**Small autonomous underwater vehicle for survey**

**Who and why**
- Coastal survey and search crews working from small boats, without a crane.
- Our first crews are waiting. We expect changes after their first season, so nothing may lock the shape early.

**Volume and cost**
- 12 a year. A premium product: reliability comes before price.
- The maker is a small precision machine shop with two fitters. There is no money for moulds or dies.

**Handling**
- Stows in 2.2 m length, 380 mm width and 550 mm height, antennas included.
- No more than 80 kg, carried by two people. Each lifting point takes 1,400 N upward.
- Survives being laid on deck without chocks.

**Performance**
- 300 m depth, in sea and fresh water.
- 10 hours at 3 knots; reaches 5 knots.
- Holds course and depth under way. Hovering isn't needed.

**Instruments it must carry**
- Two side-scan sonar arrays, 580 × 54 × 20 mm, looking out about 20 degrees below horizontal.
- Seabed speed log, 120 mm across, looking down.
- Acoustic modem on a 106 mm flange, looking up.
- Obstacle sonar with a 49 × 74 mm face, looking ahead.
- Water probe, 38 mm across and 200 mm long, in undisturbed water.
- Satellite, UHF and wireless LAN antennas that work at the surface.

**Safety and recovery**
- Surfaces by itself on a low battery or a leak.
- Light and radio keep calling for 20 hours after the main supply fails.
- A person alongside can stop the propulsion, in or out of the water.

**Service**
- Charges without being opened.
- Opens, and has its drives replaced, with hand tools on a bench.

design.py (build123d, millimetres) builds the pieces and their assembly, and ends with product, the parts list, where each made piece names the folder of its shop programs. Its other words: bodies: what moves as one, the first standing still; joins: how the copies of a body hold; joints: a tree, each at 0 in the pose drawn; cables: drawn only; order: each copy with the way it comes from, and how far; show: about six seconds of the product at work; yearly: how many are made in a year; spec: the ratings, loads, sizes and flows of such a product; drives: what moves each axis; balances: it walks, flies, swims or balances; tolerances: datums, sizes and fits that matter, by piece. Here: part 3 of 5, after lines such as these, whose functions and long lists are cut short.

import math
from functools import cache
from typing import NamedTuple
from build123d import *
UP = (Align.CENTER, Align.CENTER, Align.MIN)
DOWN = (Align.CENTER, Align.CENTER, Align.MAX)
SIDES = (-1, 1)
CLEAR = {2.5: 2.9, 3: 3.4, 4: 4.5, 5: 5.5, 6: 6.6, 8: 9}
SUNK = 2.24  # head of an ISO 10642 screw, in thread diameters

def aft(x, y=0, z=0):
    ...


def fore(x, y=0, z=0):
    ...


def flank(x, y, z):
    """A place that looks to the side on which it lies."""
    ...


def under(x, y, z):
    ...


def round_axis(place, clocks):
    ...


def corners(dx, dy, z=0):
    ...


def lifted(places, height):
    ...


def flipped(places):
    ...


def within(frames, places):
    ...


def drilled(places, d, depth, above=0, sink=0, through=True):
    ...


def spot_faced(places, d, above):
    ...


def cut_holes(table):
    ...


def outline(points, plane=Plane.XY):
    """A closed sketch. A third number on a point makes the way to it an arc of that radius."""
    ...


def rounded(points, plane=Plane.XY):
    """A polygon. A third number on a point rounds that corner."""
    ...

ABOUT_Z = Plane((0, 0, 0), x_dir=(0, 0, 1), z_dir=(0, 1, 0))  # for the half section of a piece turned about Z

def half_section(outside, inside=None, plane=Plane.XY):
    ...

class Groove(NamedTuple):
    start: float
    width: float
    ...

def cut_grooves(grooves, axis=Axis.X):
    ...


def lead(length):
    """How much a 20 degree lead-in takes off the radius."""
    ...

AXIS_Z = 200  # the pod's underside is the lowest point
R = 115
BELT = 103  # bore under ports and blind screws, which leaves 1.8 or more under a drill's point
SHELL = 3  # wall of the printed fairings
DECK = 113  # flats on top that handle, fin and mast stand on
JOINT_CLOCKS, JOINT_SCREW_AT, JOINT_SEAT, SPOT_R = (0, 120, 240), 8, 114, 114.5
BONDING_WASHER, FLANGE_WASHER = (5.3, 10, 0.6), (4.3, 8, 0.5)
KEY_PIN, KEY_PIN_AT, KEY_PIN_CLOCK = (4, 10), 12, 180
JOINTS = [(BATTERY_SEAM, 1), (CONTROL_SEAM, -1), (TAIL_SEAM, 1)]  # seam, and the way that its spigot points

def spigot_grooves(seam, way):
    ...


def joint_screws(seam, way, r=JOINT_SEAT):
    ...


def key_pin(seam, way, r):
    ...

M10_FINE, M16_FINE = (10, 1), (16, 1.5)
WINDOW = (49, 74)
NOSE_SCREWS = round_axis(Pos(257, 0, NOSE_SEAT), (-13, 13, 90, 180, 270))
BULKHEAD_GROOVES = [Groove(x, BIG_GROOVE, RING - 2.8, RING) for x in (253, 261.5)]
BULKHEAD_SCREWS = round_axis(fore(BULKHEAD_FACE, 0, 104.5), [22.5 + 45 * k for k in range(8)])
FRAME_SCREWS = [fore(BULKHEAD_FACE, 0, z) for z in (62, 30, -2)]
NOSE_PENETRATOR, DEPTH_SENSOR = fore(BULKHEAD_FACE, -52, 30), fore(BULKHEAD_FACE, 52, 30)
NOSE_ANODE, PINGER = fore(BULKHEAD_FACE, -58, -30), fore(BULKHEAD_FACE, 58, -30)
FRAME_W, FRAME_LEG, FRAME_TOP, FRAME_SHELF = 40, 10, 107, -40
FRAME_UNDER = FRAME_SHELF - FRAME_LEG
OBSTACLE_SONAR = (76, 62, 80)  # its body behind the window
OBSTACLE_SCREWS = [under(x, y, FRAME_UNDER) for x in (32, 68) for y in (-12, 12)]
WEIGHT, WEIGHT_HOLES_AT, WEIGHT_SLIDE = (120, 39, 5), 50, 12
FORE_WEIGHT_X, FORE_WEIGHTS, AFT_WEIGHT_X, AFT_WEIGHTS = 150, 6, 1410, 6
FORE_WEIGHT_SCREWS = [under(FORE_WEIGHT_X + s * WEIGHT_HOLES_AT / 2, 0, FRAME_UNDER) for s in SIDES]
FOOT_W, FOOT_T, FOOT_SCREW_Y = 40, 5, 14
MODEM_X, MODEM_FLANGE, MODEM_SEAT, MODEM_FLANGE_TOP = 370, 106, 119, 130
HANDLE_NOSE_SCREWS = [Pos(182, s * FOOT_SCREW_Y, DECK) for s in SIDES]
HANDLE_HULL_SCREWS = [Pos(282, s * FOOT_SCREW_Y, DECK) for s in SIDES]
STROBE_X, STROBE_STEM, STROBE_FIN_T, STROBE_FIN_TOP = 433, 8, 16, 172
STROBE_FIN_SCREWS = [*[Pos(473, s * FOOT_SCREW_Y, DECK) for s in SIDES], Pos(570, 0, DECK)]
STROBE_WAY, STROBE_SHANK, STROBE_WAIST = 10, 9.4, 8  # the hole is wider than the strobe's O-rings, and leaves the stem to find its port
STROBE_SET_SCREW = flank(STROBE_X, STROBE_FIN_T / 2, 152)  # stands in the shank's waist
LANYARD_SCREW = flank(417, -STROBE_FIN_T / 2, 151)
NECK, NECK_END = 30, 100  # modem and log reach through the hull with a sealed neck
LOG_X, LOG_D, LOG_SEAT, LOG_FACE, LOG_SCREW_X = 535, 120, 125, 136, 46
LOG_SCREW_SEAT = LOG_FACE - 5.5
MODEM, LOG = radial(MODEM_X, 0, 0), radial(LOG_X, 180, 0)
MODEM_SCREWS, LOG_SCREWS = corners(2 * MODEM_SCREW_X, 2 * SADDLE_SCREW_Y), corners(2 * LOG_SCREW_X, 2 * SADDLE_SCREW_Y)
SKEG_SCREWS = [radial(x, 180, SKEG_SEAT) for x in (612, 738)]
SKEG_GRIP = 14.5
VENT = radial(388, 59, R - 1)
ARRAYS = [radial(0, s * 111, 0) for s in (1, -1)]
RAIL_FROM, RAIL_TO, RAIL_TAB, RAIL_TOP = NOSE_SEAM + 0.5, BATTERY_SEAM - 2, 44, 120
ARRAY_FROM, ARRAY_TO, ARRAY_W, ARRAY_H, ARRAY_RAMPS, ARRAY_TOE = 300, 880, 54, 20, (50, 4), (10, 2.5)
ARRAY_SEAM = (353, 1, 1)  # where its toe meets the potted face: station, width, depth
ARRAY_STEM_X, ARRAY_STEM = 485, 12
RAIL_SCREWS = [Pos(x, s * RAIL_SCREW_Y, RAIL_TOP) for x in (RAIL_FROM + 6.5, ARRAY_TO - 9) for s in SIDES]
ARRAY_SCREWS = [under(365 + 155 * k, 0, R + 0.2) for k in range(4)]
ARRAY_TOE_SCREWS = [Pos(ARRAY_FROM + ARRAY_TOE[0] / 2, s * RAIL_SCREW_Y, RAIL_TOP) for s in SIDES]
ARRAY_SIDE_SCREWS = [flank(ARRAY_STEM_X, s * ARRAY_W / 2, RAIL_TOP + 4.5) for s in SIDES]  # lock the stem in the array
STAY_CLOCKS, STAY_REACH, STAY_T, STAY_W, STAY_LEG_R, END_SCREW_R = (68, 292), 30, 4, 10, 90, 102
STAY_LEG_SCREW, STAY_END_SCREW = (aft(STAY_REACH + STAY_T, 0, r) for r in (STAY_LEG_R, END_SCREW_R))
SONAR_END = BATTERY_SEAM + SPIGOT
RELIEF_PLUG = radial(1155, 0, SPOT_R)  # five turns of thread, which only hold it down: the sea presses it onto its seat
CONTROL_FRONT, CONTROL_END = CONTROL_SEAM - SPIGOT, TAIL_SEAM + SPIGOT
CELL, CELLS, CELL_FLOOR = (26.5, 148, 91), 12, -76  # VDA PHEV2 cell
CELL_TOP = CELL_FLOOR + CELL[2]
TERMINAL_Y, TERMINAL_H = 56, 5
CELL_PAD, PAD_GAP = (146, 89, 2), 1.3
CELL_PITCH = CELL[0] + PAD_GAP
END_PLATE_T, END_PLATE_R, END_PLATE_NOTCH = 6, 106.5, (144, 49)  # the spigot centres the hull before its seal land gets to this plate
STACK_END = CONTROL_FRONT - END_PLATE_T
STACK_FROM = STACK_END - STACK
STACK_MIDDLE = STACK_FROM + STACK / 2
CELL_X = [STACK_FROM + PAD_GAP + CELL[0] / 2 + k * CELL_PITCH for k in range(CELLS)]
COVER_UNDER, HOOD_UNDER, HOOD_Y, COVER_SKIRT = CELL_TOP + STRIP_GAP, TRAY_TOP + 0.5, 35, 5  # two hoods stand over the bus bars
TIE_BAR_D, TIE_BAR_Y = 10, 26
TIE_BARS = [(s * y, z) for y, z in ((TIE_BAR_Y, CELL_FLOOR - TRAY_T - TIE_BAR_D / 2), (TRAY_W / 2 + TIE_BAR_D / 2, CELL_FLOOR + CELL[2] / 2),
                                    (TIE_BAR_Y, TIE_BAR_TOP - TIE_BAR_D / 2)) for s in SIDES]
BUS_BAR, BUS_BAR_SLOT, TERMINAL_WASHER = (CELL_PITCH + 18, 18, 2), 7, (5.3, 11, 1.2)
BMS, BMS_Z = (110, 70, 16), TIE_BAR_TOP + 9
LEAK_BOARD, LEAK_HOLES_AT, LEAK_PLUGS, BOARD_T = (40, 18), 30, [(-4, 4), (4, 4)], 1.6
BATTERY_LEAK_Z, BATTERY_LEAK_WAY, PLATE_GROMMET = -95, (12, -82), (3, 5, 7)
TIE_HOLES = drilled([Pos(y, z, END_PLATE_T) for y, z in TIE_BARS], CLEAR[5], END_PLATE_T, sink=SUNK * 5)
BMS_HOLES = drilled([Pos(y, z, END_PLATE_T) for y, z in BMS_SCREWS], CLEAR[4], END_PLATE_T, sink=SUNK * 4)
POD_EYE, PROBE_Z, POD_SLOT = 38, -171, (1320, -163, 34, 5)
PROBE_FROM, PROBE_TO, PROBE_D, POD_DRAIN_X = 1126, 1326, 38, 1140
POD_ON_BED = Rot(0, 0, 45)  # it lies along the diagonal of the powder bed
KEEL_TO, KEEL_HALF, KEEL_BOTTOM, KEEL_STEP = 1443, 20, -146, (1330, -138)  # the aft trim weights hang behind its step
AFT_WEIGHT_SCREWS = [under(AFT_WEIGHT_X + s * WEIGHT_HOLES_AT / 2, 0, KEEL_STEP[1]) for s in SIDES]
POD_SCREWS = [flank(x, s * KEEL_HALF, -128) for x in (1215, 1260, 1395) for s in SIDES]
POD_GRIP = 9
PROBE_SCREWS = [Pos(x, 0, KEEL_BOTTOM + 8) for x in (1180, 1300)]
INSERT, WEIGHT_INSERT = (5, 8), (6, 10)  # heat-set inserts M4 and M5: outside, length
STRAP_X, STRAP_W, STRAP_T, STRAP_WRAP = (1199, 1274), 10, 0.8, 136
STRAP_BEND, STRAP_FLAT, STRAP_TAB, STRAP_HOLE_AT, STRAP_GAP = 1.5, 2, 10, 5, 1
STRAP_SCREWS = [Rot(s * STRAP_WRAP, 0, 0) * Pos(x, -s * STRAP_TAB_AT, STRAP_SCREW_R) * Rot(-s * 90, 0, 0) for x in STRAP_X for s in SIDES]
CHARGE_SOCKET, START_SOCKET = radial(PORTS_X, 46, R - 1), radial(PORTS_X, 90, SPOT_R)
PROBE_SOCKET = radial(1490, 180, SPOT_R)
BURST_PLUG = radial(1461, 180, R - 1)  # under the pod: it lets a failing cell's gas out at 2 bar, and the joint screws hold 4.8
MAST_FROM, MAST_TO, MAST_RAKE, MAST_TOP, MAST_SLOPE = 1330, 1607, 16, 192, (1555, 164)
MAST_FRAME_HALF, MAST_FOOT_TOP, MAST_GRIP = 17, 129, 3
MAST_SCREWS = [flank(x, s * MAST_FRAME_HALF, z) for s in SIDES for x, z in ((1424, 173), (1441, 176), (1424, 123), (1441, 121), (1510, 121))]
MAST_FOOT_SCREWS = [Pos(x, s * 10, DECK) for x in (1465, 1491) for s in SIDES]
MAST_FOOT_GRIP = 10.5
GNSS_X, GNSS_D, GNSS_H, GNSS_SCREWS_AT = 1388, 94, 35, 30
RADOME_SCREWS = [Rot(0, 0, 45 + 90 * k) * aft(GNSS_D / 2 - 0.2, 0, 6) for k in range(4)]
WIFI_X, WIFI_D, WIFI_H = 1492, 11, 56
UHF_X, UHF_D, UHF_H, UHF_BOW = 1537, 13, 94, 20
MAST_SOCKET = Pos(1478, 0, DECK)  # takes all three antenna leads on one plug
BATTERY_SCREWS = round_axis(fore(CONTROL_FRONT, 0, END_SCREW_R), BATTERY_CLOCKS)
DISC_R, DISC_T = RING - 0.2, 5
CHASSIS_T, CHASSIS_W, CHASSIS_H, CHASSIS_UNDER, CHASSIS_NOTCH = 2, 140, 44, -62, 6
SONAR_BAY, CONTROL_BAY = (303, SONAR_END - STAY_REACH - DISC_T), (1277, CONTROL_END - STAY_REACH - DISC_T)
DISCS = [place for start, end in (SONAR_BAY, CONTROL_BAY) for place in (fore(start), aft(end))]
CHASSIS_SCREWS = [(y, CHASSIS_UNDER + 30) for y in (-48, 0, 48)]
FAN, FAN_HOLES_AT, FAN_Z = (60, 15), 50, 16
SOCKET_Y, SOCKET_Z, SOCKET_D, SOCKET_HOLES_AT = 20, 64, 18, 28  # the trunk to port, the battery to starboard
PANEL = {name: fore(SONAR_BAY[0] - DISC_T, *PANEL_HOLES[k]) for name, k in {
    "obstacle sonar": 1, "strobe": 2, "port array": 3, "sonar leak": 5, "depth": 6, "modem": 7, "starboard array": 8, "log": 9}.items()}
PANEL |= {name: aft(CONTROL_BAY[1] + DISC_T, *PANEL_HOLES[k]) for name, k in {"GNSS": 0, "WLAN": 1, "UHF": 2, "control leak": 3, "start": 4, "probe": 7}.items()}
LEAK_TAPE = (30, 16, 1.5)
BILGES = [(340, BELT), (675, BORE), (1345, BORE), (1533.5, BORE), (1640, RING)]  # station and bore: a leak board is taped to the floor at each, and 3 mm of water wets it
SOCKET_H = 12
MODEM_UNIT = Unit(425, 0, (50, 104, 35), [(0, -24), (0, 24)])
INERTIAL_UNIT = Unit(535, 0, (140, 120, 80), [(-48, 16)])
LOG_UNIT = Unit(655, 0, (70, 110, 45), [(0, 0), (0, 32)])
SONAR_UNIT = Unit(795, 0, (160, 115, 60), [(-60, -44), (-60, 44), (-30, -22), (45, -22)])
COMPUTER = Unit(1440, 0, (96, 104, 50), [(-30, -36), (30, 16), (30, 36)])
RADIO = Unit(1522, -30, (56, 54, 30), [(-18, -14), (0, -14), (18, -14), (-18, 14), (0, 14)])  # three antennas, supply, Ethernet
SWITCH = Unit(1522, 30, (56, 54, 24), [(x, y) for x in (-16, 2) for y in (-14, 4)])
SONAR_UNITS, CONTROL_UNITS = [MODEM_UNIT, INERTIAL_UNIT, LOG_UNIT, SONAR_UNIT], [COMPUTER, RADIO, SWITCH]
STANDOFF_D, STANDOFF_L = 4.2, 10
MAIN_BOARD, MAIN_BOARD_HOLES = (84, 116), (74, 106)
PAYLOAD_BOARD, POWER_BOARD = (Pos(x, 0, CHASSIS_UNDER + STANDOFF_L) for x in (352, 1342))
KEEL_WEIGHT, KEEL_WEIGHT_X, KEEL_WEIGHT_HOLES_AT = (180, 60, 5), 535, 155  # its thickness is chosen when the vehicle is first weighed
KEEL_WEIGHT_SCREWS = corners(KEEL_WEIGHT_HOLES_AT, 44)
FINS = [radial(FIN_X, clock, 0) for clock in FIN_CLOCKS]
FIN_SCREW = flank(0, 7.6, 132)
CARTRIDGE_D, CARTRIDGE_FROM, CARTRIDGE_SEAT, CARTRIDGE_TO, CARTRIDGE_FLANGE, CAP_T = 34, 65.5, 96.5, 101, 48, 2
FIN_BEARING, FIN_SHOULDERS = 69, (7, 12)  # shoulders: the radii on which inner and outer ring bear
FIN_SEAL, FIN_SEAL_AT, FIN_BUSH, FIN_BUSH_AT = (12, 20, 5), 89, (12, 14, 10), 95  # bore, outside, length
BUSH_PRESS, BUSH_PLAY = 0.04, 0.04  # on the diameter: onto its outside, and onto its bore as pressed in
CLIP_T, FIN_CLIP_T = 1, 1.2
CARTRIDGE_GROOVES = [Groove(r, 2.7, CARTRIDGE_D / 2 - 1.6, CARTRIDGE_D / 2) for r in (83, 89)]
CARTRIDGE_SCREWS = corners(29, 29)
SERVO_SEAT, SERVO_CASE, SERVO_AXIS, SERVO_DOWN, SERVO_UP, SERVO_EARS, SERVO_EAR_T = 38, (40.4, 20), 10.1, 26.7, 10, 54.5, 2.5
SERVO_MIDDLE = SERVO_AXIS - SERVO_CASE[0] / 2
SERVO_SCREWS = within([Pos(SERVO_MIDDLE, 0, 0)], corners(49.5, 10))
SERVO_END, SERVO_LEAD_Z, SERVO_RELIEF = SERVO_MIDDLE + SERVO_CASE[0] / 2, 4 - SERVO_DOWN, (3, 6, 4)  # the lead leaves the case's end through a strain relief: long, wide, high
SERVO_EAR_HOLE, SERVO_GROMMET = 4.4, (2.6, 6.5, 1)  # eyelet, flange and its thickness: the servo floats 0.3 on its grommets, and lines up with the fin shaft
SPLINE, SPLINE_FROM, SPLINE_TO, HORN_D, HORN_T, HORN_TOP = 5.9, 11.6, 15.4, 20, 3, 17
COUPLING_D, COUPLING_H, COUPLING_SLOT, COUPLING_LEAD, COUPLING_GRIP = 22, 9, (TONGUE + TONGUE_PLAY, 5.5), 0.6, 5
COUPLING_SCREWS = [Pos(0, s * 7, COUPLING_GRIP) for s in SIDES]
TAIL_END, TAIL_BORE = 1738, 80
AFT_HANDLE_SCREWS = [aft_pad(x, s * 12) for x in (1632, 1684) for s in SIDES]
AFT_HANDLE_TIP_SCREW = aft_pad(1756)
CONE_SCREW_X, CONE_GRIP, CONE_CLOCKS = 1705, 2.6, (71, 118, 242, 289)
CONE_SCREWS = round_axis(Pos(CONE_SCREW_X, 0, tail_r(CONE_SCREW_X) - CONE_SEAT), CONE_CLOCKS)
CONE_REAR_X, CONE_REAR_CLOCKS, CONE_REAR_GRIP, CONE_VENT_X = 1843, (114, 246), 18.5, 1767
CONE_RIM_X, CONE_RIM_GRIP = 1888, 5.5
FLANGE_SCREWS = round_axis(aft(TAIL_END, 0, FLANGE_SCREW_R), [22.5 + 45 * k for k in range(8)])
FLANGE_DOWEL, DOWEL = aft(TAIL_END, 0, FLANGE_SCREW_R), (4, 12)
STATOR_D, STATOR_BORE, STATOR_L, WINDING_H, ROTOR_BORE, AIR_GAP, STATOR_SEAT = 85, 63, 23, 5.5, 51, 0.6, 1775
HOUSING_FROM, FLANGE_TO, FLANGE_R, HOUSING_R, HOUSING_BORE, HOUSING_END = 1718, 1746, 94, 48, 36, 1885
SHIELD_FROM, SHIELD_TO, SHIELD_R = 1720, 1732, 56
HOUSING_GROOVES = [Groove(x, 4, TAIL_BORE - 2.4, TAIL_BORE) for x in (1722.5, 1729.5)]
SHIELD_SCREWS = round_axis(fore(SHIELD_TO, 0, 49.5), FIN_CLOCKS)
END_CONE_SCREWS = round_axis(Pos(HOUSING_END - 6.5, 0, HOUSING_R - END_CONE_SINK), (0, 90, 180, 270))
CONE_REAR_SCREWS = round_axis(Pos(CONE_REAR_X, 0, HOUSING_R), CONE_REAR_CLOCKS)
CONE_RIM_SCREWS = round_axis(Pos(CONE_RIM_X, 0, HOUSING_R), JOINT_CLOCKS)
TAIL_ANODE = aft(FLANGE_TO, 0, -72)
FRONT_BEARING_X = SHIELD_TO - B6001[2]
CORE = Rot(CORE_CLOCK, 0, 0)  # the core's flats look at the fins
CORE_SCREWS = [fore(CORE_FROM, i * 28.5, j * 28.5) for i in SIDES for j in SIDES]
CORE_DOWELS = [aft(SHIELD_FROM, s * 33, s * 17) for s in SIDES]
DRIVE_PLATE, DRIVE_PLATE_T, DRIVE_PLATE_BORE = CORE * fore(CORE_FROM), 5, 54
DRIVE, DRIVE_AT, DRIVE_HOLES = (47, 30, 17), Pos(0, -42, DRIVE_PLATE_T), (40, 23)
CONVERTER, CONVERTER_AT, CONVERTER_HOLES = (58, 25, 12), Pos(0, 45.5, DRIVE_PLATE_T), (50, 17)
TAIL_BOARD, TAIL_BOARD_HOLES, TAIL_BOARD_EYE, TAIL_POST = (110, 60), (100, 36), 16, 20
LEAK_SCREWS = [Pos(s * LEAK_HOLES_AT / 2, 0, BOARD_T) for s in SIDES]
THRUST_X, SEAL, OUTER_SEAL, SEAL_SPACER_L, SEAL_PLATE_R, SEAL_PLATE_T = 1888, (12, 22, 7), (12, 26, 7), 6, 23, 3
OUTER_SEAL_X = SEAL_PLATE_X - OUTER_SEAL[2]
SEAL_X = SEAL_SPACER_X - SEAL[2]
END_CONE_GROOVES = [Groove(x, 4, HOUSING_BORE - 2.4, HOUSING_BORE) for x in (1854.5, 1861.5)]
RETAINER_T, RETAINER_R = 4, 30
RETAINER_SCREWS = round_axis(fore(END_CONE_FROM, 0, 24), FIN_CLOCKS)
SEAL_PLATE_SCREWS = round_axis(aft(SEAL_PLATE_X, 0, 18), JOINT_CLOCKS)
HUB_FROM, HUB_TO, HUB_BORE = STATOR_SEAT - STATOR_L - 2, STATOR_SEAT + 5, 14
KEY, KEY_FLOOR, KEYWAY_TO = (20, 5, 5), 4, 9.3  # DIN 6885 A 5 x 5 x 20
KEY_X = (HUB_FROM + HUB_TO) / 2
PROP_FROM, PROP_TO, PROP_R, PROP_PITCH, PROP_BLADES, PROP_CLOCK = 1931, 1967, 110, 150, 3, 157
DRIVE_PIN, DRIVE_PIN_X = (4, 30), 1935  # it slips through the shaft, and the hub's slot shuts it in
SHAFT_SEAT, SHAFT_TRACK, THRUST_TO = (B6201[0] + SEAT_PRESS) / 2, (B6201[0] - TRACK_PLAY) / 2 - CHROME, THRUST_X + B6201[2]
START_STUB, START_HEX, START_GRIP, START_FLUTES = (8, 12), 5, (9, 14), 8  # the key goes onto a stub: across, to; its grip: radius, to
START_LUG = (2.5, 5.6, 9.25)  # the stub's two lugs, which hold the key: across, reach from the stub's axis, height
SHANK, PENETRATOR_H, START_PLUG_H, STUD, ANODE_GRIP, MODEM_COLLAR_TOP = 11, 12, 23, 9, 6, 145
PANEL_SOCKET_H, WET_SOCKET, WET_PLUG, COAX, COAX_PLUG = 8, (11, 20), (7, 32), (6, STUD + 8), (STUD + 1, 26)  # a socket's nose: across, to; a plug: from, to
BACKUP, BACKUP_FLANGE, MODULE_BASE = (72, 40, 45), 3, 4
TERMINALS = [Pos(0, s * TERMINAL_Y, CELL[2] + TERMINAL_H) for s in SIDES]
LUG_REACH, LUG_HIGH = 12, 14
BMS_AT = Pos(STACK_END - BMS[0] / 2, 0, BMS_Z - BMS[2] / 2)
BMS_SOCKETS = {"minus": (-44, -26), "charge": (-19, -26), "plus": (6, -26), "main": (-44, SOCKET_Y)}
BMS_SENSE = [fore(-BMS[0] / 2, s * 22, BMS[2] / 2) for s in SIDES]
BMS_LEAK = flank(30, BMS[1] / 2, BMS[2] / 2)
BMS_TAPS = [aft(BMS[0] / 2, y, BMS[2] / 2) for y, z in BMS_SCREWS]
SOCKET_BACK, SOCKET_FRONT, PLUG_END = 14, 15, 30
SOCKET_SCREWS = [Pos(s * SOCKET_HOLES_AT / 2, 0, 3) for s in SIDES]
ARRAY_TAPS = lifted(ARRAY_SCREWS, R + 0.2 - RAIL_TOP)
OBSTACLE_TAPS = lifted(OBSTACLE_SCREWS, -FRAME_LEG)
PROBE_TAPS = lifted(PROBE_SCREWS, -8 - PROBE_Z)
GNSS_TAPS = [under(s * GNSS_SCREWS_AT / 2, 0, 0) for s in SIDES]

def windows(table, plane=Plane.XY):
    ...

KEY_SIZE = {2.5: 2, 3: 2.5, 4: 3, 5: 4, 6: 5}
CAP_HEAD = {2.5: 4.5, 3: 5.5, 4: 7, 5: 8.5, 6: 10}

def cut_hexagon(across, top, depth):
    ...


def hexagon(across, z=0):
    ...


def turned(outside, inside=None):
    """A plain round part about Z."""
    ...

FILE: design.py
@cache
def make_screw(standard, d, length):
    shank = [(-length, d * 0.4), (-length + d * 0.1, d / 2)]
    head, top, key = {
        "ISO4762": ([(0, d / 2), (0, CAP_HEAD[d] / 2), (d * 0.9, CAP_HEAD[d] / 2), (d, CAP_HEAD[d] * 0.45)], d, KEY_SIZE[d]),
        "ISO7380": ([(0, d / 2), (0, d * 0.95), (d * 0.08, d * 0.95), (d * 0.55, d * 0.4, -d)], d * 0.55, KEY_SIZE[d] * 0.8),
        "ISO10642": ([(-(SUNK - 1) * d / 2, d / 2), (0, SUNK * d / 2)], 0, KEY_SIZE[d] * 0.8),
        "ISO4026": ([(0, d / 2)], 0, d / 2)}[standard]
    with BuildPart() as screw:
        add(turned(shank + head))
        cut_hexagon(key, top, d * 0.45)
    return screw.part


def make_tapping_screw():
    with BuildPart() as screw:
        add(turned([(-16, 0.4), (-13.2, 1.75), (0, 1.75), (0, 3.3), (1.6, 3.3), (2.9, 2.2)]))
        with Locations(Pos(0, 0, 2.9), Pos(0, 0, 2.9) * Rot(0, 0, 90)):
            Box(3.6, 0.8, 1.6, align=DOWN, mode=Mode.SUBTRACT)
    return screw.part


def make_nut(d, across, height, collar=0):
    with BuildPart() as nut:
        extrude(hexagon(across), height)
        if collar:
            Cylinder(across * 0.45, height + collar, align=UP)
        Hole(d / 2)
    return nut.part


def make_ring(bore, outside, height):
    return turned([(0, outside / 2), (height, outside / 2)], [(0, bore / 2), (height, bore / 2)])


def make_insert(d, outside, length):
    return turned([(-length, outside / 2), (0, outside / 2)], [(-length, d / 2), (0, d / 2)])


def make_pin(d, length):
    return turned([(0, d * 0.4), (d * 0.1, d / 2), (length - d * 0.1, d / 2), (length, d * 0.4)])


def make_o_ring(bore, cord, seat):
    """As fitted: stretched onto a seat of that radius, which thins its cord."""
    thick = cord * math.sqrt((bore + cord) / (2 * seat + cord))
    with BuildPart() as ring:
        Torus(seat + thick / 2, thick / 2)
    return ring.part


def make_inner_ring(bearing):
    return make_ring(bearing[0], bearing[3], bearing[2])


def make_outer_ring(bearing):
    return make_ring(bearing[3] + 0.5, bearing[1], bearing[2])


def make_fin_bush():
    bore, outside, length = FIN_BUSH
    r = (outside + BUSH_PRESS) / 2
    return turned([(0, r), (length - 0.8, r), (length, r - lead(0.8))], [(z, (bore + BUSH_PLAY) / 2) for z in (0, length)])


def make_circlip(groove, band, lug, thickness=CLIP_T):
    """DIN 471 or 472, sprung into its groove. Band and lug are negative in a bore."""
    with BuildPart() as clip:
        with BuildSketch():
            Circle(max(groove / 2, groove / 2 + band))
            with Locations(*[(s * 3.2, -(groove + lug) / 2 * 0.9) for s in SIDES]):
                Circle(abs(lug) / 2)
            if band > 0:
                Circle(groove / 2, mode=Mode.SUBTRACT)
            else:
                Circle(groove / 2 + band, mode=Mode.SUBTRACT)
            Rectangle(3.4, groove, align=(Align.CENTER, Align.MAX), mode=Mode.SUBTRACT)
        extrude(amount=thickness)
    return clip.part


def make_lip_seal(size, inner):
    """A U section as fitted on a track of that radius, its heel on z = 0 and its lips toward the sea."""
    outer, high = size[1] / 2, size[2]
    wide = outer - inner
    with BuildPart() as seal:
        revolve(outline([(0, inner + 0.1), (0, outer), (high, outer), (high, outer - 0.3 * wide), (0.5 * high, inner + wide / 2), (high, inner + 0.3 * wide),
                         (high, inner), (0.7 * high, inner)], ABOUT_Z), Axis.Z)
    return seal.part


def grommet(bore, groove, flange, panel, lip):
    outside = [(-lip, flange), (0, flange), (0, groove), (panel, groove), (panel, flange), (panel + lip, flange)]
    return turned([(z, d / 2) for z, d in outside], [(-lip, bore / 2), (panel + lip, bore / 2)])


def make_plate_grommet():
    return grommet(*PLATE_GROMMET, END_PLATE_T, 1.5)


def make_servo_grommet():
    eyelet, flange, lip = SERVO_GROMMET
    return grommet(eyelet, SERVO_EAR_HOLE, flange, SERVO_EAR_T, lip)


def make_key():
    with BuildPart() as key:
        with BuildSketch():
            SlotOverall(*KEY[:2])
        extrude(amount=KEY[2])
    return key.part


def make_post():
    with BuildPart() as post:
        extrude(hexagon(5.5), TAIL_POST)
        Cylinder(1.5, DRIVE_PLATE_T, align=DOWN)
        cut_holes([drilled([Pos(0, 0, TAIL_POST)], 3, 8)])
    return post.part


# ---------------------------------------------------------------- bought units: drives

def make_servo_case():
    with BuildPart() as case:
        with BuildSketch(Plane.XY.offset(-SERVO_DOWN)):
            with Locations((SERVO_MIDDLE, 0)):
                RectangleRounded(*SERVO_CASE, 1.5)
        extrude(amount=SERVO_DOWN + SERVO_UP)
        with BuildSketch():
            with Locations((SERVO_MIDDLE, 0)):
                RectangleRounded(SERVO_EARS, SERVO_CASE[1], 1.6)
        extrude(amount=SERVO_EAR_T)
        Cylinder(6.5, SPLINE_FROM, align=UP)
        extrude(windows([(SERVO_END, 0, 2 * SERVO_RELIEF[0], SERVO_RELIEF[1], 1.5)], Plane.XY.offset(SERVO_LEAD_Z)), SERVO_RELIEF[2] / 2, both=True)
        cut_holes([drilled(lifted(SERVO_SCREWS, SERVO_EAR_T), SERVO_EAR_HOLE, SERVO_EAR_T), drilled([Pos(0, 0, SPLINE_FROM)], SPLINE + 0.1, 4)])
    return case.part


def make_servo_output():
    return turned([(SPLINE_FROM - 4, SPLINE / 2), (SPLINE_TO, SPLINE / 2)])


def make_servo_hub():
    disc = HORN_TOP - HORN_T
    with BuildPart() as hub:
        add(turned([(SPLINE_FROM + 0.5, 4.3), (disc, 4.3), (disc, HORN_D / 2), (HORN_TOP, HORN_D / 2)]))
        cut_holes([drilled([under(0, 0, SPLINE_FROM)], SPLINE, SPLINE_TO - SPLINE_FROM), drilled(lifted(COUPLING_SCREWS, HORN_TOP - COUPLING_GRIP), 3, HORN_T)])
        cut_hexagon(2, HORN_TOP, 1)  # its screw into the spline
    return hub.part


def make_stator():
    with BuildPart() as stack:
        add(make_ring(STATOR_BORE, STATOR_D, STATOR_L))
        with PolarLocations(STATOR_BORE / 2, 18):
            Box(2.4, 1.2, STATOR_L, align=UP, mode=Mode.SUBTRACT)
    return stack.part


def make_windings():
    with BuildPart() as windings:
        for z in (-WINDING_H, STATOR_L):
            with Locations((0, 0, z)):
                add(make_ring(STATOR_BORE + 2.6, STATOR_D - 4.4, WINDING_H))
        with Locations((0, 0, -WINDING_H), (0, 0, STATOR_L + WINDING_H)):
            with PolarLocations(STATOR_BORE / 2 + 5, 18, 10):
                Box(12, 1, 1.5 * WINDING_H, mode=Mode.SUBTRACT)
    return windings.part


def make_rotor():
    with BuildPart() as rotor:
        with Locations((0, 0, -2)):
            add(make_ring(ROTOR_BORE, STATOR_BORE - 2 * AIR_GAP, STATOR_L + 4))
            with PolarLocations(STATOR_BORE / 2 - AIR_GAP, 20):
                Box(6, 0.5, STATOR_L + 4, align=UP, mode=Mode.SUBTRACT)
    return rotor.part


def module(size, holes):
    """A potted module on a base plate, screwed down at its corners."""
    with BuildPart() as part:
        Box(*size, align=UP)
        with Locations(*corners(holes[0] + 1, holes[1] + 1, MODULE_BASE)):
            Box(8, 8, size[2], align=UP, mode=Mode.SUBTRACT)
        cut_holes([drilled(corners(*holes, MODULE_BASE), 3.2, MODULE_BASE)])
    return part.part


def make_motor_drive():
    return module(DRIVE, DRIVE_HOLES)


def make_servo_converter():
    return module(CONVERTER, CONVERTER_HOLES)


# ---------------------------------------------------------------- bought units: supply and electronics

def make_cell():
    with BuildPart() as cell:
        Box(*CELL, align=UP)
        fillet(cell.edges().filter_by(Axis.X), 2)
        with Locations(*TERMINALS):
            Cylinder(6.5, TERMINAL_H, align=DOWN)
        cut_holes([drilled(TERMINALS, 5, 8)])
    return cell.part


def make_cable_lug():
    with BuildPart() as lug:
        with BuildSketch():
            SlotCenterPoint((0, LUG_REACH / 2), (0, LUG_REACH), 10)
        extrude(amount=BUS_BAR[2])
        with Locations((0, LUG_REACH, 0)):
            Cylinder(4, LUG_HIGH, align=UP)
        cut_holes([drilled([Pos(0, 0, BUS_BAR[2])], 5.3, BUS_BAR[2])])
    return lug.part


def cased(size, sockets):
    """An instrument case with a lid seam, and round sockets on the lid."""
    length, width, height = size
    with BuildPart() as case:
        with BuildSketch():
            RectangleRounded(length, width, 4)
        extrude(amount=height)
        with BuildSketch(Plane.XY.offset(height - 5)):
            Rectangle(length + 2, width + 2)
            RectangleRounded(length - 1.2, width - 1.2, 3.4, mode=Mode.SUBTRACT)
        extrude(amount=0.6, mode=Mode.SUBTRACT)
        with Locations(*[(x, y, height) for x, y in sockets]):
            Cylinder(7, 4, align=UP)
            Cylinder(5.5, SOCKET_H, align=UP)
    return case.part


def make_unit(unit, fins=0):
    length, width, height = unit.size
    with BuildPart() as case:
        add(cased(unit.size, unit.sockets))
        if fins:
            with Locations((0, 0, height / 2 - 3)):
                with GridLocations(9, width, fins, 2):
                    Box(5, 8, height - 18, mode=Mode.SUBTRACT)
        cut_holes([drilled(flipped(unit.screws), 4, 8)])
    return case.part


def make_battery_manager():
    with BuildPart() as unit:
        add(cased(BMS, BMS_SOCKETS.values()))
        with Locations(*BMS_SENSE):
            Box(18, 6, 5, align=UP)
        with Locations(BMS_LEAK):
            Box(8, 6, 5, align=UP)
        cut_holes([drilled(BMS_TAPS, 4, 10)])
    return unit.part


def make_backup_battery():
    """Four 18650 cells and their charger and converter in a case, on a flange that takes the screws."""
    with BuildPart() as pack:
        with BuildSketch():
            RectangleRounded(BACKUP[0], FAN[0], 4)
        extrude(amount=BACKUP_FLANGE)
        with BuildSketch():
            RectangleRounded(*BACKUP[:2], 4)
        extrude(amount=BACKUP[2])
        cut_holes([drilled(corners(FAN_HOLES_AT, FAN_HOLES_AT, BACKUP_FLANGE), 4.3, BACKUP_FLANGE)])
    return pack.part


def make_fan():
    side, depth = FAN
    with BuildPart() as fan:
        with BuildSketch():
            RectangleRounded(side, side, 5)
            Circle(side / 2 - 1.5, mode=Mode.SUBTRACT)
        extrude(amount=depth)
        Cylinder(14.5, depth - 1, align=UP)
        with PolarLocations(21, 3, 30):
            Box(17, 3, 2.4, align=UP)
        with Locations((0, 0, depth / 2 + 1)):
            with PolarLocations(20.5, 7):
                Box(13, 13, 1, rotation=(35, 0, 0))
        cut_holes([drilled(corners(FAN_HOLES_AT, FAN_HOLES_AT, depth), 4.3, depth)])
    return fan.part


def make_trunk_socket():
    with BuildPart() as socket:
        with BuildSketch():
            RectangleRounded(SOCKET_HOLES_AT + 8, 24, 4)
        extrude(amount=3)
        add(turned([(-SOCKET_BACK, 6), (-SOCKET_BACK + 4, SOCKET_D / 2), (SOCKET_FRONT, SOCKET_D / 2)]))
        cut_holes([drilled(SOCKET_SCREWS, 3.2, 3)])
    return socket.part


def make_trunk_plug():
    with BuildPart() as plug:
        add(turned([(6.5, 11), (20, 11), (PLUG_END, 6)]))
        cut_holes([drilled([under(0, 0, 6.5)], SOCKET_D, SOCKET_FRONT - 6.5)])
    return plug.part


def make_panel_socket():
    with BuildPart() as socket:
        extrude(hexagon(14), 3)
        add(turned([(-SHANK, M10_FINE[0] / 2), (0, M10_FINE[0] / 2), (0, 4.5), (PANEL_SOCKET_H, 4.5)]))
        with Locations((0, 4.5, PANEL_SOCKET_H)):
            Box(1.5, 2, 4, align=DOWN, mode=Mode.SUBTRACT)  # keyway
    return socket.part


def make_leak_tape():
    """As it lies on the hull's floor, under z = 0."""
    with BuildPart() as tape:
        Box(*LEAK_TAPE, align=DOWN)
        with Locations(aft(0, 0, BELT - LEAK_TAPE[2] + 0.01)):
            Cylinder(BELT, 2 * LEAK_TAPE[0], mode=Mode.INTERSECT)
    return tape.part


# ---------------------------------------------------------------- bought units: wet sensors and fittings

def fitting(thread, across, high, top, bore=0):
    """A hexagon on a threaded shank, with an O-ring groove under it and a turned top."""
    d = thread[0]
    with BuildPart() as part:
        extrude(hexagon(across), high)
        Cylinder(d / 2, SHANK, align=DOWN)
        if top:
            add(turned([(high, top[0][1]), *top]))
        add(make_ring(d + 1, d + 5, 1.2), mode=Mode.SUBTRACT)
        if bore:
            Hole(bore / 2)
    return part.part


def make_penetrator():
    return fitting(M10_FINE, 17, 6, [(PENETRATOR_H - 1, 6.5), (PENETRATOR_H, 5.5)], 5.2)


def make_wet_socket():
    return fitting(M10_FINE, 17, 6, [(WET_SOCKET[1], WET_SOCKET[0] / 2)])


def make_wet_plug():
    start, end = WET_PLUG
    with BuildPart() as plug:
        add(turned([(start, 8.5), (end - 8, 8.5), (end, 4.5)]))
        cut_holes([drilled([under(0, 0, start)], WET_SOCKET[0], WET_SOCKET[1] - start)])
    return plug.part


def make_burst_plug():
    with BuildPart() as plug:
        add(fitting(M16_FINE, 23, 6, [], 11))
        Cylinder(6, 0.3, align=UP)  # its disc, which a grid backs against the sea
    return plug.part


def make_depth_sensor():
    with BuildPart() as sensor:
        add(fitting(M10_FINE, 17, 6, [(9, 7)]))
        cut_holes([drilled([Pos(0, 0, 9)], 4, 3)])
    return sensor.part


def make_relief_plug():
    with BuildPart() as plug:
        add(fitting(M10_FINE, 17, 3.5, []))
        cut_hexagon(5, 3.5, 3)
    return plug.part


def make_vent_valve():
    with BuildPart() as valve:
        add(fitting(M16_FINE, 25, 5, [(8, 10), (9, 9)]))
        cut_hexagon(5, 9, 4)
    return valve.part


def make_charge_socket():
    with BuildPart() as socket:
        add(fitting(M16_FINE, 23, 4, [(8, 10.5), (9, 9.5)]))
        with Locations((0, 0, 9)):
            Box(14, 2, 3, mode=Mode.SUBTRACT)  # coin slot in its cap
    return socket.part


def make_start_socket():
    lug, reach, z = START_LUG
    with BuildPart() as socket:
        add(fitting(M10_FINE, 18, START_HEX, [(START_STUB[1], START_STUB[0] / 2)]))
        with Locations(flank(0, reach, z)):
            Cylinder(lug / 2, 2 * reach, align=DOWN)
    return socket.part


def make_start_plug():
    """Drawn as it is pushed on. A quarter turn then locks it, and a spring in its bore, which isn't drawn, keeps the lugs in their seats."""
    (d, stub_to), (r, grip_to), mouth = START_STUB, START_GRIP, under(0, 0, START_HEX)
    lug, reach, z = START_LUG
    with BuildPart() as plug:
        add(turned([(START_HEX, r), (grip_to, r), (grip_to + 2, 5), (START_PLUG_H, 5)]))
        with PolarLocations(r + 0.8, START_FLUTES):
            Cylinder(1.6, START_PLUG_H, align=UP, mode=Mode.SUBTRACT)
        with Locations((0, 0, z)):  # room in which the lugs turn
            Cylinder(reach + 0.6, lug + 0.4, mode=Mode.SUBTRACT)
        with Locations((0, 0, START_HEX)):  # the lugs' way in
            Box(lug + 0.3, 2 * reach + 0.4, z - START_HEX, align=UP, mode=Mode.SUBTRACT)
        with Locations(aft(-reach - 0.2, 0, z - 0.55)):  # their seats, a quarter turn on and 0.5 deep
            Cylinder(lug / 2 + 0.15, 2 * reach + 0.4, align=UP, mode=Mode.SUBTRACT)
        cut_holes([drilled([mouth], d + 0.3, stub_to - START_HEX + 2), drilled([flank(0, 5, START_PLUG_H - 3)], 2.5, 10)])
    return plug.part


def stem_grooves(d, cord, heights):
    return [Groove(z, cord * 1.35, d / 2 - 0.8 * cord, d / 2) for z in heights]


NECK_GROOVES, ARRAY_GROOVES, STROBE_GROOVES = stem_grooves(NECK, 2, (105.5, 110)), stem_grooves(ARRAY_STEM, 1.5, (106, 110)), stem_grooves(STROBE_STEM, 1.5, (105.5, 109))


def stem(d, to):
    return [(NECK_END, d / 2 - 0.8), (NECK_END + 2, d / 2 - 0.05), (to, d / 2 - 0.05)]


def make_modem_base():
    with BuildPart() as base:
        add(turned([*stem(NECK, MODEM_SEAT), (MODEM_SEAT, MODEM_FLANGE / 2), (MODEM_FLANGE_TOP - 2, MODEM_FLANGE / 2), (MODEM_FLANGE_TOP, MODEM_FLANGE / 2 - 2),
                    (MODEM_FLANGE_TOP, 27), (MODEM_COLLAR_TOP, 27)]))
        cut_grooves(NECK_GROOVES, Axis.Z)
        cut_holes([drilled(lifted(MODEM_SCREWS, MODEM_FLANGE_TOP), CLEAR[4], MODEM_FLANGE_TOP - MODEM_SEAT, sink=SUNK * 4)])
    return base.part


def make_modem_transducer():
    with BuildPart() as head:
        with Locations((0, 0, MODEM_COLLAR_TOP)):
            Cylinder(31, 50, align=UP)
        fillet(head.edges().group_by(Axis.Z)[-1], 6)
    return head.part


def make_log_head():
    seats = lifted(LOG_SCREWS, LOG_SCREW_SEAT)
    with BuildPart() as head:
        add(turned([*stem(NECK, R + 1), (R + 1, 40), (LOG_SEAT, 40), (LOG_SEAT, LOG_D / 2), (LOG_FACE - 2, LOG_D / 2), (LOG_FACE, LOG_D / 2 - 2)]))
        cut_grooves(NECK_GROOVES, Axis.Z)
        cut_holes([spot_faced(seats, 7.4, LOG_FACE - LOG_SCREW_SEAT), drilled(seats, CLEAR[4], LOG_FACE - LOG_SEAT)])
    return head.part


def make_strobe():
    with BuildPart() as strobe:
        add(turned([*stem(STROBE_STEM, DECK + 2), (DECK + 4, STROBE_SHANK / 2), (STROBE_FIN_TOP, STROBE_SHANK / 2), (STROBE_FIN_TOP, 7.5), (STROBE_FIN_TOP + 7, 7.5),
                    (STROBE_FIN_TOP + 9, 5.5), (217, 5.5), (220, 2.5, -3)]))
        cut_grooves([*STROBE_GROOVES, Groove(STROBE_SET_SCREW.position.Z - 2.2, 4.4, STROBE_WAIST / 2, STROBE_SHANK / 2)], Axis.Z)
    return strobe.part


def make_array():
    top, half = RAIL_TOP + ARRAY_H, ARRAY_W / 2
    side = [(ARRAY_FROM, RAIL_TOP), (ARRAY_TO, RAIL_TOP), (ARRAY_TO, top - ARRAY_RAMPS[1]), (ARRAY_TO - ARRAY_RAMPS[1], top),
            (ARRAY_FROM + ARRAY_RAMPS[0], top, 15), (ARRAY_FROM + ARRAY_TOE[0], RAIL_TOP + ARRAY_TOE[1]), (ARRAY_FROM, RAIL_TOP + ARRAY_TOE[1])]
    section = [(-half, RAIL_TOP), (half, RAIL_TOP), (half, top - 10, 4), (half - 7, top + 0.5), (7 - half, top + 0.5), (-half, top - 10, 4)]
    with BuildSketch(Plane.YZ.offset(ARRAY_SEAM[0])) as seam:
        with Locations((0, RAIL_TOP + ARRAY_H / 2)):
            Rectangle(ARRAY_W + 2, ARRAY_H + 2)
        offset(rounded(section), -ARRAY_SEAM[2], mode=Mode.SUBTRACT)
    with BuildPart() as array:
        extrude(rounded(side, Plane.XZ), half + 1, both=True)
        extrude(rounded(section, Plane.YZ), ARRAY_TO + 1, dir=(1, 0, 0), mode=Mode.INTERSECT)
        extrude(seam.sketch, ARRAY_SEAM[1], mode=Mode.SUBTRACT)
        with BuildPart(mode=Mode.PRIVATE) as plug:
            add(turned(stem(ARRAY_STEM, RAIL_TOP)))
            cut_grooves(ARRAY_GROOVES, Axis.Z)
        with Locations((ARRAY_STEM_X, 0, 0)):
            add(plug.part)
        cut_holes([drilled(ARRAY_TAPS + ARRAY_SIDE_SCREWS, 4, 9), spot_faced(RAIL_SCREWS[2:], 8.5, ARRAY_H),
                   drilled(lifted(ARRAY_TOE_SCREWS, ARRAY_TOE[1]), CLEAR[3], ARRAY_TOE[1], sink=SUNK * 3)])
    return array.part


def make_obstacle_sonar():
    length, width, height = OBSTACLE_SONAR
    with BuildPart() as sonar:
        with BuildSketch(Plane.YZ.offset(1.5)):
            RectangleRounded(WINDOW[0] - 1, WINDOW[1] - 1, 2)
        extrude(amount=10)
        with BuildSketch(Plane.YZ.offset(10)):
            RectangleRounded(width, height, 8)
        extrude(amount=length - 10)
        with Locations(aft(length)):
            Cylinder(7, SOCKET_H, align=UP)
        cut_holes([drilled(OBSTACLE_TAPS, 4, 8)])
    return sonar.part


def make_probe():
    with BuildPart() as probe:
        revolve(half_section([(PROBE_FROM, PROBE_D / 2 - 2), (PROBE_FROM + 2, PROBE_D / 2), (PROBE_TO - 14, PROBE_D / 2), (PROBE_TO - 14, 7), (PROBE_TO, 7)]), Axis.X)
        with Locations(*PROBE_TAPS):
            Box(20, 14, 8, align=DOWN)
        cut_holes([drilled(PROBE_TAPS, 5, 10), drilled([fore(PROBE_FROM)], 16, 6)])
    return probe.part


def antenna_stud():
    """It ends in a coaxial socket."""
    return turned([(-COAX[1], COAX[0] / 2), (-STUD, COAX[0] / 2), (-STUD, 4), (0, 4)])


def make_gnss_antenna():
    with BuildPart() as puck:
        Cylinder(GNSS_D / 2, GNSS_H, align=UP)
        fillet(puck.edges().group_by(Axis.Z)[-1], 4)
        add(antenna_stud())
        cut_holes([drilled(GNSS_TAPS, 4, 9), spot_faced(RADOME_SCREWS, 6.2, 1), drilled(RADOME_SCREWS, 3, 7)])
    return puck.part


def make_wifi_antenna():
    with BuildPart() as antenna:
        add(turned([(0, WIFI_D / 2), (WIFI_H - 1, WIFI_D / 2), (WIFI_H, WIFI_D / 2 - 1)]))
        add(antenna_stud())
    return antenna.part


def make_uhf_antenna():
    with BuildPart() as antenna:
        with BuildLine(Plane.XZ) as whip:
            TangentArc((0, 0), (UHF_BOW, UHF_H), tangent=(0, 1))
        with BuildSketch():
            Circle(UHF_D / 2)
        sweep(path=whip.line)
        add(antenna_stud())
    return antenna.part


def make_antenna_plug():
    start, end = COAX_PLUG
    with BuildPart() as plug:
        add(turned([(-end, 2.5), (5 - end, 5), (-start, 5)]))
        cut_holes([drilled([Pos(0, 0, -start)], COAX[0], COAX[1] - start)])
    return plug.part


def make_pinger():
    return turned([(-10, 3), (0, 3), (0, 16.5), (98, 16.5), (100, 14.5)])


def make_anode():
    with BuildPart() as anode:
        add(turned([(0, 13), (7, 13), (10, 10, -3)]))
        cut_holes([spot_faced([Pos(0, 0, ANODE_GRIP)], 11, 4), drilled([Pos(0, 0, ANODE_GRIP)], CLEAR[6], ANODE_GRIP)])
    return anode.part


# ---------------------------------------------------------------- where each copy sits

HULL = Pos(0, 0, AXIS_Z)
HERE = [Pos()]
SHAFT = Rot(PROP_CLOCK, 0, 0)
SERVOS = lifted(FINS, SERVO_SEAT)
COUPLINGS = lifted(SERVOS, HORN_TOP)
MOTOR = fore(STATOR_SEAT)
PLATES = [fore(STACK_FROM), aft(STACK_END)]
TERMINAL_TOP = CELL_TOP + TERMINAL_H
CELL_PLACES = [Pos(x, 0, CELL_FLOOR) * Rot(0, 0, 180 * k) for k, x in enumerate(CELL_X)]  # every other cell is turned round, to lie in series
TERMINAL_SEATS = lifted(within(CELL_PLACES, TERMINALS), BUS_BAR[2])
LUGS = [Pos(x, -TERMINAL_Y, TERMINAL_TOP) for x in (CELL_X[0], CELL_X[-1])]
SOCKETS = [aft(SONAR_BAY[1] + DISC_T, -SOCKET_Y, SOCKET_Z), fore(CONTROL_BAY[0] - DISC_T, -SOCKET_Y, SOCKET_Z), aft(CONTROL_BAY[1] + DISC_T, -SOCKET_Y, SOCKET_Z)]
BATTERY_SOCKET = fore(CONTROL_BAY[0] - DISC_T, SOCKET_Y, SOCKET_Z)
STAYS = [place for end in (SONAR_END, CONTROL_END) for place in round_axis(Pos(end - STAY_REACH, 0, 0), STAY_CLOCKS)]
FAN_AT, BACKUP_AT = aft(CONTROL_BAY[0], 0, FAN_Z), fore(CONTROL_BAY[1], 0, FAN_Z)
LEAK_BOARDS = [*[Pos(x, 0, LEAK_TAPE[2] - bore) for x, bore in BILGES], fore(STACK_END, 0, BATTERY_LEAK_Z)]
TAIL_BOARD_AT = DRIVE_PLATE * Pos(0, 0, DRIVE_PLATE_T + TAIL_POST)
JOINT_SEATS = [place for joint in JOINTS for place in joint_screws(*joint)]
FLANGE_SEATS = lifted(FLANGE_SCREWS, FLANGE_TO - TAIL_END)
ANTENNAS = [Pos(x, 0, MAST_TOP) for x in (GNSS_X, WIFI_X, UHF_X)]
STRAP_LUGS = lifted(STRAP_SCREWS, -STRAP_T - STRAP_GAP)


def in_grooves(grooves, frames=None):
    """The root on which O-rings sit, and their places about the hull's axis, or about Z of each frame."""
    return grooves[0].root, within(frames, [Pos(0, 0, g.middle) for g in grooves]) if frames else [aft(g.middle) for g in grooves]


def under_heads(bore, ports):
    """O-rings that seal on a face, and lie there at their own size."""
    return bore, 1.5, bore / 2, lifted(ports, 0.6)


def unit_screws(units):
    return [unit.place * Pos(0, 0, -CHASSIS_T) * place for unit in units for place in flipped(unit.screws)]


AT = {name: HERE for name in (
    "Nose", "Nose frame", "Front bulkhead", "Sonar hull", "Battery hull", "Control hull", "Tail hull", "Motor housing", "End cone", "Tail fairing", "Forward handle",
    "Strobe fin", "Skeg", "Aft handle", "Mast frame", "Mast fairing", "Pod cradle", "End shield", "Bearing retainer", "Seal spacer", "Seal plate", "Obstacle sonar",
    "Battery tray", "Battery cover")}
AT |= {
    "Trim weight": [Pos(x, 0, top - (k + 1) * WEIGHT[2]) for x, top, count in ((FORE_WEIGHT_X, FRAME_UNDER, FORE_WEIGHTS), (AFT_WEIGHT_X, KEEL_STEP[1], AFT_WEIGHTS))
                    for k in range(count)],
    "Key pin": [key_pin(*joint, JOINT_SEAT - KEY_PIN[1]) for joint in JOINTS], "Bonding washer": JOINT_SEATS,
    "Bulkhead bonding washer": BULKHEAD_SCREWS, "Flange bonding washer": FLANGE_SEATS, "End cone bonding washer": END_CONE_SCREWS,
    "Keel weight": [Pos(KEEL_WEIGHT_X, 0, CHASSIS_UNDER)],
    "Modem saddle": [MODEM], "Modem base": [MODEM], "Modem transducer": [MODEM], "Log saddle": [LOG], "Log head": [LOG],
    "Array rail": ARRAYS, "Side scan array": ARRAYS, "Strobe": [Pos(STROBE_X, 0, 0)],
    "Pod": [POD_ON_BED.inverse()], "Pod strap": [Pos(x, 0, 0) for x in STRAP_X], "Water probe": [Pos(0, 0, PROBE_Z)],
    "GNSS antenna": ANTENNAS[:1], "WLAN antenna": ANTENNAS[1:2], "UHF antenna": ANTENNAS[2:],
    "Antenna nut": flipped(lifted(ANTENNAS[1:], -SHELL)), "Antenna plug": ANTENNAS,
    "Mast socket": [MAST_SOCKET], "Mast plug": [MAST_SOCKET], "Probe socket": [PROBE_SOCKET], "Probe plug": [PROBE_SOCKET], "Burst plug": [BURST_PLUG],
    "Penetrator": [NOSE_PENETRATOR], "Depth sensor": [DEPTH_SENSOR], "Relief plug": [RELIEF_PLUG], "Vent valve": [VENT], "Charge socket": [CHARGE_SOCKET],
    "Start socket": [START_SOCKET], "Start plug": [START_SOCKET], "Pinger": [PINGER], "Anode": [NOSE_ANODE, TAIL_ANODE],
    # battery
    "Battery front plate": PLATES[:1], "Battery plate": PLATES[1:], "Tie bar": [aft(STACK_FROM, y, z) for y, z in TIE_BARS],
    "Cell": CELL_PLACES, "Bus bar": [Pos(x + CELL_PITCH / 2, (-1) ** k * TERMINAL_Y, TERMINAL_TOP) for k, x in enumerate(CELL_X[:-1])],
    "Cable lug": LUGS, "Terminal washer": TERMINAL_SEATS, "Battery manager": [BMS_AT], "Plate grommet": [aft(STACK_END, *BATTERY_LEAK_WAY)],

    "Cell pad": [fore(STACK_FROM + (PAD_GAP + CELL_PAD[2]) / 2 + k * CELL_PITCH, 0, CELL_FLOOR + CELL[2] / 2) for k in range(CELLS + 1)],
    "Lid strip": [under(STACK_MIDDLE, s * TIE_BAR_Y, COVER_UNDER) for s in SIDES], "Battery socket": [BATTERY_SOCKET], "Battery plug": [BATTERY_SOCKET],
    # chassis
    "Chassis disc": DISCS, "Sonar chassis": [Pos(sum(SONAR_BAY) / 2, 0, CHASSIS_UNDER)], "Control chassis": [Pos(sum(CONTROL_BAY) / 2, 0, CHASSIS_UNDER)],
    "Modem electronics": [MODEM_UNIT.place], "Inertial unit": [INERTIAL_UNIT.place], "Log electronics": [LOG_UNIT.place], "Sonar processor": [SONAR_UNIT.place],
    "Computer": [COMPUTER.place], "Radio unit": [RADIO.place], "Ethernet switch": [SWITCH.place], "Fan": [FAN_AT], "Backup battery": [BACKUP_AT],
    "Payload board": [PAYLOAD_BOARD], "Power board": [POWER_BOARD], "Tail board": [TAIL_BOARD_AT], "Leak board": LEAK_BOARDS,
    "Standoff": within([PAYLOAD_BOARD, POWER_BOARD], corners(*MAIN_BOARD_HOLES, -STANDOFF_L)), "Trunk socket": SOCKETS, "Trunk plug": SOCKETS,
    "Panel socket": list(PANEL.values()), "Chassis stay": STAYS, "Leak board tape": LEAK_BOARDS[:-1],
    # fin drives
    "Fin": FINS, "Fin shaft": FINS, "Fin cartridge": FINS, "Seal cap": FINS, "Fin seal": lifted(FINS, FIN_SEAL_AT), "Fin bush": lifted(FINS, FIN_BUSH_AT),
    "Fin bearing inner ring": lifted(FINS, FIN_BEARING), "Fin bearing outer ring": lifted(FINS, FIN_BEARING),
    "Cartridge circlip": lifted(FINS, FIN_BEARING - FIN_CLIP_T), "Coupling": COUPLINGS, "Servo case": SERVOS, "Servo output": SERVOS, "Servo hub": SERVOS,
    "Servo grommet": within(SERVOS, SERVO_SCREWS), "Servo core": [CORE], "Drive plate": [DRIVE_PLATE], "Motor drive": [DRIVE_PLATE * DRIVE_AT], "Servo converter": [DRIVE_PLATE * CONVERTER_AT],
    "Board post": within([DRIVE_PLATE], corners(*TAIL_BOARD_HOLES, DRIVE_PLATE_T)),
    "Dowel": lifted([FLANGE_DOWEL, *within([CORE], flipped(CORE_DOWELS))], -DOWEL[1] / 2),
    # propeller drive
    "Propeller": [SHAFT], "Propeller shaft": [SHAFT], "Rotor hub": [SHAFT], "Rotor key": [SHAFT * Pos(KEY_X, 0, KEY_FLOOR)],
    "Motor stator": [MOTOR], "Motor windings": [MOTOR], "Motor rotor": [MOTOR],
    "Front bearing inner ring": [aft(FRONT_BEARING_X)], "Front bearing outer ring": [aft(FRONT_BEARING_X)],
    "Thrust bearing inner ring": [aft(THRUST_X)], "Thrust bearing outer ring": [aft(THRUST_X)],
    "Bearing circlip": [fore(FRONT_BEARING_X), aft(THRUST_TO)], "Hub circlip": [fore(HUB_FROM)], "Shaft seal": [aft(SEAL_X)], "Outer shaft seal": [aft(OUTER_SEAL_X)],
    "Drive pin": [SHAFT * Pos(DRIVE_PIN_X, 0, -DRIVE_PIN[1] / 2)], "Propeller washer": [aft(PROP_TO)], "Propeller nut": [aft(PROP_TO + 1.6)],
    "Insert": POD_SCREWS + STRAP_LUGS, "Weight insert": AFT_WEIGHT_SCREWS, "Handle tip screw": lifted([AFT_HANDLE_TIP_SCREW], FOOT_T),
}

O_RINGS = {  # bore and cord as bought, radius of the seat, places; a groove's root stretches its ring by 1 to 3%
    "Section O-ring": (208, 3.5, *in_grooves([g for joint in JOINTS for g in spigot_grooves(*joint)])),
    "Bulkhead O-ring": (186, 3.5, *in_grooves(BULKHEAD_GROOVES)),
    "Housing O-ring": (152, 3, *in_grooves(HOUSING_GROOVES)),
    "End cone O-ring": (66, 3, *in_grooves(END_CONE_GROOVES)),
    "Cartridge O-ring": (30, 2, *in_grooves(CARTRIDGE_GROOVES, FINS)),
    "Neck O-ring": (26, 2, *in_grooves(NECK_GROOVES, [MODEM, LOG])),
    "Array O-ring": (9.5, 1.5, *in_grooves(ARRAY_GROOVES, within(ARRAYS, [Pos(ARRAY_STEM_X, 0, 0)]))),
    "Strobe O-ring": (5.5, 1.5, *in_grooves(STROBE_GROOVES, AT["Strobe"])),
    "Small port O-ring": under_heads(11.5, [NOSE_PENETRATOR, MAST_SOCKET, PROBE_SOCKET, DEPTH_SENSOR, RELIEF_PLUG, START_SOCKET]),
    "Large port O-ring": under_heads(17.5, [VENT, CHARGE_SOCKET, BURST_PLUG]),
}

CAP, BUTTON, SUNK_HEAD, SET = "ISO4762", "ISO7380", "ISO10642", "ISO4026"
SCREWS = {  # standard, thread, length, places; all A4, and those in metal go in with medium thread locker
    "Joint screw": (BUTTON, 5, 10, lifted(JOINT_SEATS, BONDING_WASHER[2])),
    "Bulkhead screw": (CAP, 4, 20, lifted(BULKHEAD_SCREWS, FLANGE_WASHER[2])),
    "Frame screw": (CAP, 6, 20, lifted(FRAME_SCREWS, FRAME_LEG)),
    "Obstacle sonar screw": (CAP, 4, 16, OBSTACLE_SCREWS),
    "Trim weight screw": (CAP, 5, FORE_WEIGHTS * WEIGHT[2] + FRAME_LEG, lifted(FORE_WEIGHT_SCREWS, FORE_WEIGHTS * WEIGHT[2])),
    "Pod weight screw": (CAP, 5, AFT_WEIGHTS * WEIGHT[2] + WEIGHT_INSERT[1], lifted(AFT_WEIGHT_SCREWS, AFT_WEIGHTS * WEIGHT[2])),
    "Anode screw": (CAP, 6, 16, lifted(AT["Anode"], ANODE_GRIP)),
    "Fairing screw": (BUTTON, 4, 10, lifted(NOSE_SCREWS, SHELL) + lifted(CONE_SCREWS, CONE_GRIP)),
    "Fairing post screw": (CAP, 4, 25, lifted(CONE_REAR_SCREWS, CONE_REAR_GRIP)),
    "Fairing rim screw": (BUTTON, 3, 12, lifted(CONE_RIM_SCREWS, CONE_RIM_GRIP)),
    "Handle nose screw": (BUTTON, 5, 20, lifted(HANDLE_NOSE_SCREWS, FOOT_T)),
    "Handle screw": (BUTTON, 5, 12, lifted(HANDLE_HULL_SCREWS + AFT_HANDLE_SCREWS, FOOT_T)),
    "Strobe fin screw": (BUTTON, 4, 10, lifted(STROBE_FIN_SCREWS, FOOT_T) + [LANYARD_SCREW]),
    "Strobe set screw": (SET, 4, 4, [STROBE_SET_SCREW]),
    "Skeg screw": (CAP, 4, 20, lifted(SKEG_SCREWS, SKEG_GRIP)),
    "Modem screw": (SUNK_HEAD, 4, 25, within([MODEM], lifted(MODEM_SCREWS, MODEM_FLANGE_TOP))),
    "Log screw": (CAP, 4, 25, within([LOG], lifted(LOG_SCREWS, LOG_SCREW_SEAT))),
    "Rail screw": (BUTTON, 4, 12, within(ARRAYS, RAIL_SCREWS)),
    "Array screw": (SUNK_HEAD, 4, 12, within(ARRAYS, ARRAY_SCREWS)),
    "Array toe screw": (SUNK_HEAD, 3, 8, within(ARRAYS, lifted(ARRAY_TOE_SCREWS, ARRAY_TOE[1]))),
    "Array side screw": (BUTTON, 4, 8, within(ARRAYS, ARRAY_SIDE_SCREWS)),
    "Tie screw": (SUNK_HEAD, 5, 20, within(PLATES, TIE_HOLES.places)),
    "Battery manager screw": (SUNK_HEAD, 4, 12, within(PLATES[1:], BMS_HOLES.places)),
    "Battery screw": (CAP, 4, 12, lifted(BATTERY_SCREWS, END_PLATE_T)),
    "Terminal screw": (BUTTON, 5, 10, lifted(TERMINAL_SEATS, TERMINAL_WASHER[2])),
    "Stay screw": (CAP, 4, 40, within(STAYS, [STAY_LEG_SCREW])),
    "Stay end screw": (CAP, 4, 10, within(STAYS, [STAY_END_SCREW])),
    "Chassis screw": (BUTTON, 4, 8, flipped(within(DISCS, [Pos(y, z, -CHASSIS_T) for y, z in CHASSIS_SCREWS]))),
    "Unit screw": (BUTTON, 4, 8, unit_screws(SONAR_UNITS + CONTROL_UNITS)),
    "Keel weight screw": (BUTTON, 5, 8, within(AT["Keel weight"], lifted(KEEL_WEIGHT_SCREWS, CHASSIS_T))),
    "Board screw": (CAP, 3, 8, within([PAYLOAD_BOARD, POWER_BOARD], corners(*MAIN_BOARD_HOLES, BOARD_T)) + within([TAIL_BOARD_AT], corners(*TAIL_BOARD_HOLES, BOARD_T))),
    "Leak board screw": (CAP, 3, 6, within(LEAK_BOARDS[-1:], LEAK_SCREWS)),
    "Fan screw": (CAP, 4, 20, within([FAN_AT], corners(FAN_HOLES_AT, FAN_HOLES_AT, FAN[1]))),
    "Backup battery screw": (CAP, 4, 8, within([BACKUP_AT], corners(FAN_HOLES_AT, FAN_HOLES_AT, BACKUP_FLANGE))),
    "Socket screw": (CAP, 3, 8, within([*SOCKETS, BATTERY_SOCKET], SOCKET_SCREWS)),
    "Mast foot screw": (CAP, 4, 16, lifted(MAST_FOOT_SCREWS, MAST_FOOT_GRIP)),
    "Mast screw": (CAP, 4, 12, lifted(MAST_SCREWS, MAST_GRIP)),
    "GNSS screw": (CAP, 4, 10, lifted(within(ANTENNAS[:1], GNSS_TAPS), SHELL)),
    "Radome screw": (BUTTON, 3, 6, within(ANTENNAS[:1], RADOME_SCREWS)),
    "Pod screw": (CAP, 4, 16, lifted(POD_SCREWS, POD_GRIP)),
    "Strap screw": (CAP, 4, 10, STRAP_SCREWS),
    "Probe screw": (CAP, 5, 16, PROBE_SCREWS),
    "Flange screw": (CAP, 4, 16, lifted(FLANGE_SEATS, FLANGE_WASHER[2])),
    "Shield screw": (CAP, 4, 20, lifted(SHIELD_SCREWS, SHIELD_TO - SHIELD_FROM)),
    "Core screw": (CAP, 5, 80, within([CORE], lifted(CORE_SCREWS, DRIVE_PLATE_T))),
    "Servo screw": (CAP, 2.5, 10, within(SERVOS, lifted(SERVO_SCREWS, SERVO_EAR_T + SERVO_GROMMET[2]))),
    "Coupling screw": (CAP, 3, 8, within(COUPLINGS, COUPLING_SCREWS)),
    "Cartridge screw": (BUTTON, 3, 12, within(FINS, lifted(CARTRIDGE_SCREWS, CARTRIDGE_TO + CAP_T))),
    "Fin screw": (SUNK_HEAD, 2.5, 8, within(FINS, [FIN_SCREW])),
    "Module screw": (CAP, 3, 8, within(AT["Motor drive"], corners(*DRIVE_HOLES, MODULE_BASE)) + within(AT["Servo converter"], corners(*CONVERTER_HOLES, MODULE_BASE))),
    "Retainer screw": (CAP, 4, 12, lifted(RETAINER_SCREWS, RETAINER_T)),
    "Seal plate screw": (SUNK_HEAD, 3, 10, lifted(SEAL_PLATE_SCREWS, SEAL_PLATE_T)),
